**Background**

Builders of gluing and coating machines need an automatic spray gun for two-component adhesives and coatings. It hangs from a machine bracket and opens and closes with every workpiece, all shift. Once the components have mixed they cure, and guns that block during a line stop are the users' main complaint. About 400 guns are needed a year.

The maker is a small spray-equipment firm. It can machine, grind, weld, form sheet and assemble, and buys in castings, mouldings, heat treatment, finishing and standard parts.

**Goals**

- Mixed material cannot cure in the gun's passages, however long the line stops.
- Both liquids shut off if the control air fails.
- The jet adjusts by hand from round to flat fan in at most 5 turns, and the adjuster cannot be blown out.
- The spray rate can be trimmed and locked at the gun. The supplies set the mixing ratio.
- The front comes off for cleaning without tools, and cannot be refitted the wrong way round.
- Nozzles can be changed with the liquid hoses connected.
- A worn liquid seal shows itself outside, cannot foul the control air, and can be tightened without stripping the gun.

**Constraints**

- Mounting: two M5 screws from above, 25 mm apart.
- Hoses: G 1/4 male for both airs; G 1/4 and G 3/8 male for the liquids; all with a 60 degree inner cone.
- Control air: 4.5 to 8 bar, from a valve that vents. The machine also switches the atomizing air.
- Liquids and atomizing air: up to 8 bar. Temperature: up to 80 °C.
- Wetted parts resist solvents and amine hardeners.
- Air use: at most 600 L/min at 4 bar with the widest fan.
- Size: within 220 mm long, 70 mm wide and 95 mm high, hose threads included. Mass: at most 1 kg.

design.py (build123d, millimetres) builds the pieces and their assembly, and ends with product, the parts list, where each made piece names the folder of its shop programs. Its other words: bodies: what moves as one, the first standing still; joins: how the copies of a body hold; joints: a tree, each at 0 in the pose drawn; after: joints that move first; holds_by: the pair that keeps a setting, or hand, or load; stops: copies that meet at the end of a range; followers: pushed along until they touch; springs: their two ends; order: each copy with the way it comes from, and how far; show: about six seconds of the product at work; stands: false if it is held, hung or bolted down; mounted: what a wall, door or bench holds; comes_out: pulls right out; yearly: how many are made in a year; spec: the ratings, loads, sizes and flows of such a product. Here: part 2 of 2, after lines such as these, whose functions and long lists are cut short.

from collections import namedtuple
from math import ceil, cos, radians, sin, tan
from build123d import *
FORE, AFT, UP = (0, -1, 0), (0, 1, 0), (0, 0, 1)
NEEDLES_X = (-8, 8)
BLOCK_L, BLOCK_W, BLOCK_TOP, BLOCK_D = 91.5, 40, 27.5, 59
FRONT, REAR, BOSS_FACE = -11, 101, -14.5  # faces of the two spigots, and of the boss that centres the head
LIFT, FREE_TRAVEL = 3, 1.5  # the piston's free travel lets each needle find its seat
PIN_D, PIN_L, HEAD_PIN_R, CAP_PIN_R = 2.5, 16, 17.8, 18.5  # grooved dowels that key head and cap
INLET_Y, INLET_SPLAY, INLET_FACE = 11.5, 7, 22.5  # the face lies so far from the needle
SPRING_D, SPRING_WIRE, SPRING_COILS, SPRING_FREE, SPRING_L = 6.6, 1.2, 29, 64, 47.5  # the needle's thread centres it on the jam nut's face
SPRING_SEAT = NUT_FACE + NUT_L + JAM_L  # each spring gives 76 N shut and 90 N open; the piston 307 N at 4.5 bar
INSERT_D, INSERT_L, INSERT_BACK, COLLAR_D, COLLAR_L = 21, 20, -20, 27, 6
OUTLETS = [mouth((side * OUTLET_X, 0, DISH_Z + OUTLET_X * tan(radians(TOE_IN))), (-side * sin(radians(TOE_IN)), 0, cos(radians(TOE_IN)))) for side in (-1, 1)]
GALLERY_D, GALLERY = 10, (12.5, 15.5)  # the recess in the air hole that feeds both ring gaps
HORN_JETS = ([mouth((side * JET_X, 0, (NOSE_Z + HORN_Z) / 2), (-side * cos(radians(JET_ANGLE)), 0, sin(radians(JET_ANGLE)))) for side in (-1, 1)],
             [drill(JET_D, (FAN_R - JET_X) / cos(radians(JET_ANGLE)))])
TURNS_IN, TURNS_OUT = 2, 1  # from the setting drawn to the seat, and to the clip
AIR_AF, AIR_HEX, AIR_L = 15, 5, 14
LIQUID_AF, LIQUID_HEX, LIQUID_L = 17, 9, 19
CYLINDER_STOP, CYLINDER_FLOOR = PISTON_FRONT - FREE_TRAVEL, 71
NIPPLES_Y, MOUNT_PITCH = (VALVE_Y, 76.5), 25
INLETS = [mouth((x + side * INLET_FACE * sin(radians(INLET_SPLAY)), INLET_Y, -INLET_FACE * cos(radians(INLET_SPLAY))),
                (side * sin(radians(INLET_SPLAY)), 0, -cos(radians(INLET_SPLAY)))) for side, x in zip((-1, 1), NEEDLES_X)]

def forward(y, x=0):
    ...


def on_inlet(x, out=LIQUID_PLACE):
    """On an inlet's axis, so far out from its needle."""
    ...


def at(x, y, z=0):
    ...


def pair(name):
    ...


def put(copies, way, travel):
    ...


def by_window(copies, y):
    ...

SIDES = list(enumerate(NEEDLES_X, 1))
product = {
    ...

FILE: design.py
    "springs": [{"copy": f"Spring-{n}", "from": [f"needle {n}", at(x, SPRING_SEAT)], "to": [f"bushing {n}", at(x, SPRING_SEAT + SPRING_L)]} for n, x in SIDES],

    "order": [
        {"put": ["Body-1"]},
        put(pair("Sleeve"), FORE, 55), put(["Dowel-1"], FORE, PIN_L), put(["Dowel-2"], AFT, PIN_L),
        *[put([copy], inlet.z_dir, 25) for n, inlet, nipple in zip((1, 2), INLETS, ("Large", "Small")) for copy in (f"Inlet seal-{n}", f"{nipple} nipple-1")],
        put(pair("Air nipple"), UP, 12),
        {"group": "valve", "steps": [{"put": ["Valve spindle-1"]}, put(["Valve O-ring-1"], (-1, 0, 0), 12), put(["Valve housing-1"], (-1, 0, 0), 22), put(["Clip-1"], UP, 8)]},
        put(["@valve"], (1, 0, 0), 16),
        by_window(pair("Packing"), 20), by_window(pair("Packing O-ring"), 16), by_window(pair("Gland"), 12),
        *[step for n, x in SIDES for step in (
            {"group": f"seal screw {n}", "steps": [{"put": [f"Seal screw-{n}"]}, put([f"Needle O-ring-{n}"], AFT, 5)]},
            by_window([f"@seal screw {n}"], -10))],
        put(pair("Nozzle"), FORE, 20), put(pair("Head seal"), FORE, 12),
        {"group": "piston", "steps": [{"put": ["Piston-1"]}, put(["Piston O-ring-1"], AFT, 12), put(["Needle O-ring-3", "Needle O-ring-4"], AFT, 10)]},
        put(["@piston"], AFT, 30),
        *[step for n, x in SIDES for step in (
            {"group": f"needle {n}", "steps": [{"put": [f"Needle-{n}"]}, put([f"Needle nut-{n}"], AFT, 35), put([f"Jam nut-{n}"], AFT, 30)]},
            put([f"@needle {n}"], AFT, 130))],
        put(["Cap-1"], AFT, 32), put(["Ring nut-2"], AFT, 32), put(pair("Spring"), AFT, 30),
        *[step for n, x in SIDES for step in (
            {"group": f"bushing {n}", "steps": [{"put": [f"Bushing-{n}"]}, put([f"Lock nut-{n}"], FORE, 20)]},
            put([f"@bushing {n}"], AFT, 50))],
        {"group": "head", "steps": [
            {"put": ["Insert-1"]}, *[put([f"Outlet tube-{n}"], (o.z_dir.X, -o.z_dir.Z, 0), 15) for n, o in enumerate(OUTLETS, 1)],
            put(["Key pin-1"], FORE, 22), put(["Air head-1"], FORE, 32), put(["Contact spring-1"], AFT, 10)]},
        put(["Head O-ring-1"], FORE, 15), put(["Boss O-ring-1"], FORE, 15), put(["@head"], FORE, 15), put(["Ring nut-1"], FORE, 45),
    ],
    "show": [{"move": {"fan": -360 * TURNS_IN}, "seconds": 1}, {"move": {"piston": LIFT}, "seconds": 0.7}, {"move": {"piston": 0}, "seconds": 0.7},
             {"move": {"fan": 360 * TURNS_OUT}, "seconds": 1.5}, {"move": {"piston": LIFT}, "seconds": 0.7}, {"move": {"piston": 0}, "seconds": 0.7},
             {"move": {"fan": 0}, "seconds": 0.7}],
    "spec": {
        "size": [None, 192, None], "grams": 795,
        "mates": [["Air nipple-1", "G1/4"], ["Air nipple-2", "G1/4"], ["Small nipple-1", "G1/4"], ["Large nipple-1", "G3/8"], ["Body-1", "M5"]],
        "work": [{"drive": "piston", "by": "fluid", "out": f"needle {n}", "travel": LIFT} for n, x in SIDES],
        "loads": [{"in": copy, "bar": 8} for copy in ("Body-1", "Air head-1", "Sleeve-1", "Sleeve-2")],
        "flows": [
            *[{"of": "adhesive", "bar": 8, "in": list(on_inlet(x, INLET_FACE + LIQUID_HEX).position), "out": list((forward(INSERT_BACK) * outlet.offset(-1).location).position),
               "open": {"piston": LIFT}, "shut": {"piston": 0}, "bore": 1.2} for x, outlet in zip(NEEDLES_X, OUTLETS)],
            {"of": "air", "bar": 8, "in": at(0, NIPPLES_Y[1], BLOCK_TOP + AIR_HEX), "out": at(0, (CYLINDER_FLOOR + CYLINDER_STOP) / 2), "bore": 3},
            {"of": "air", "bar": 8, "in": at(0, NIPPLES_Y[0], BLOCK_TOP + AIR_HEX), "out": at(0, INSERT_BACK - GALLERY[0]), "bore": 4},
            {"of": "air", "bar": 8, "in": at(0, NIPPLES_Y[0], BLOCK_TOP + AIR_HEX), "out": list((forward(FRONT) * HORN_JETS[0][1].offset(-2).location).position),
             "open": {"fan": 360 * TURNS_OUT}, "shut": {"fan": -360 * TURNS_IN}, "bore": 1.4},
        ],
    },
    "stands": False,
    "mounted": ["Body-1"],
}
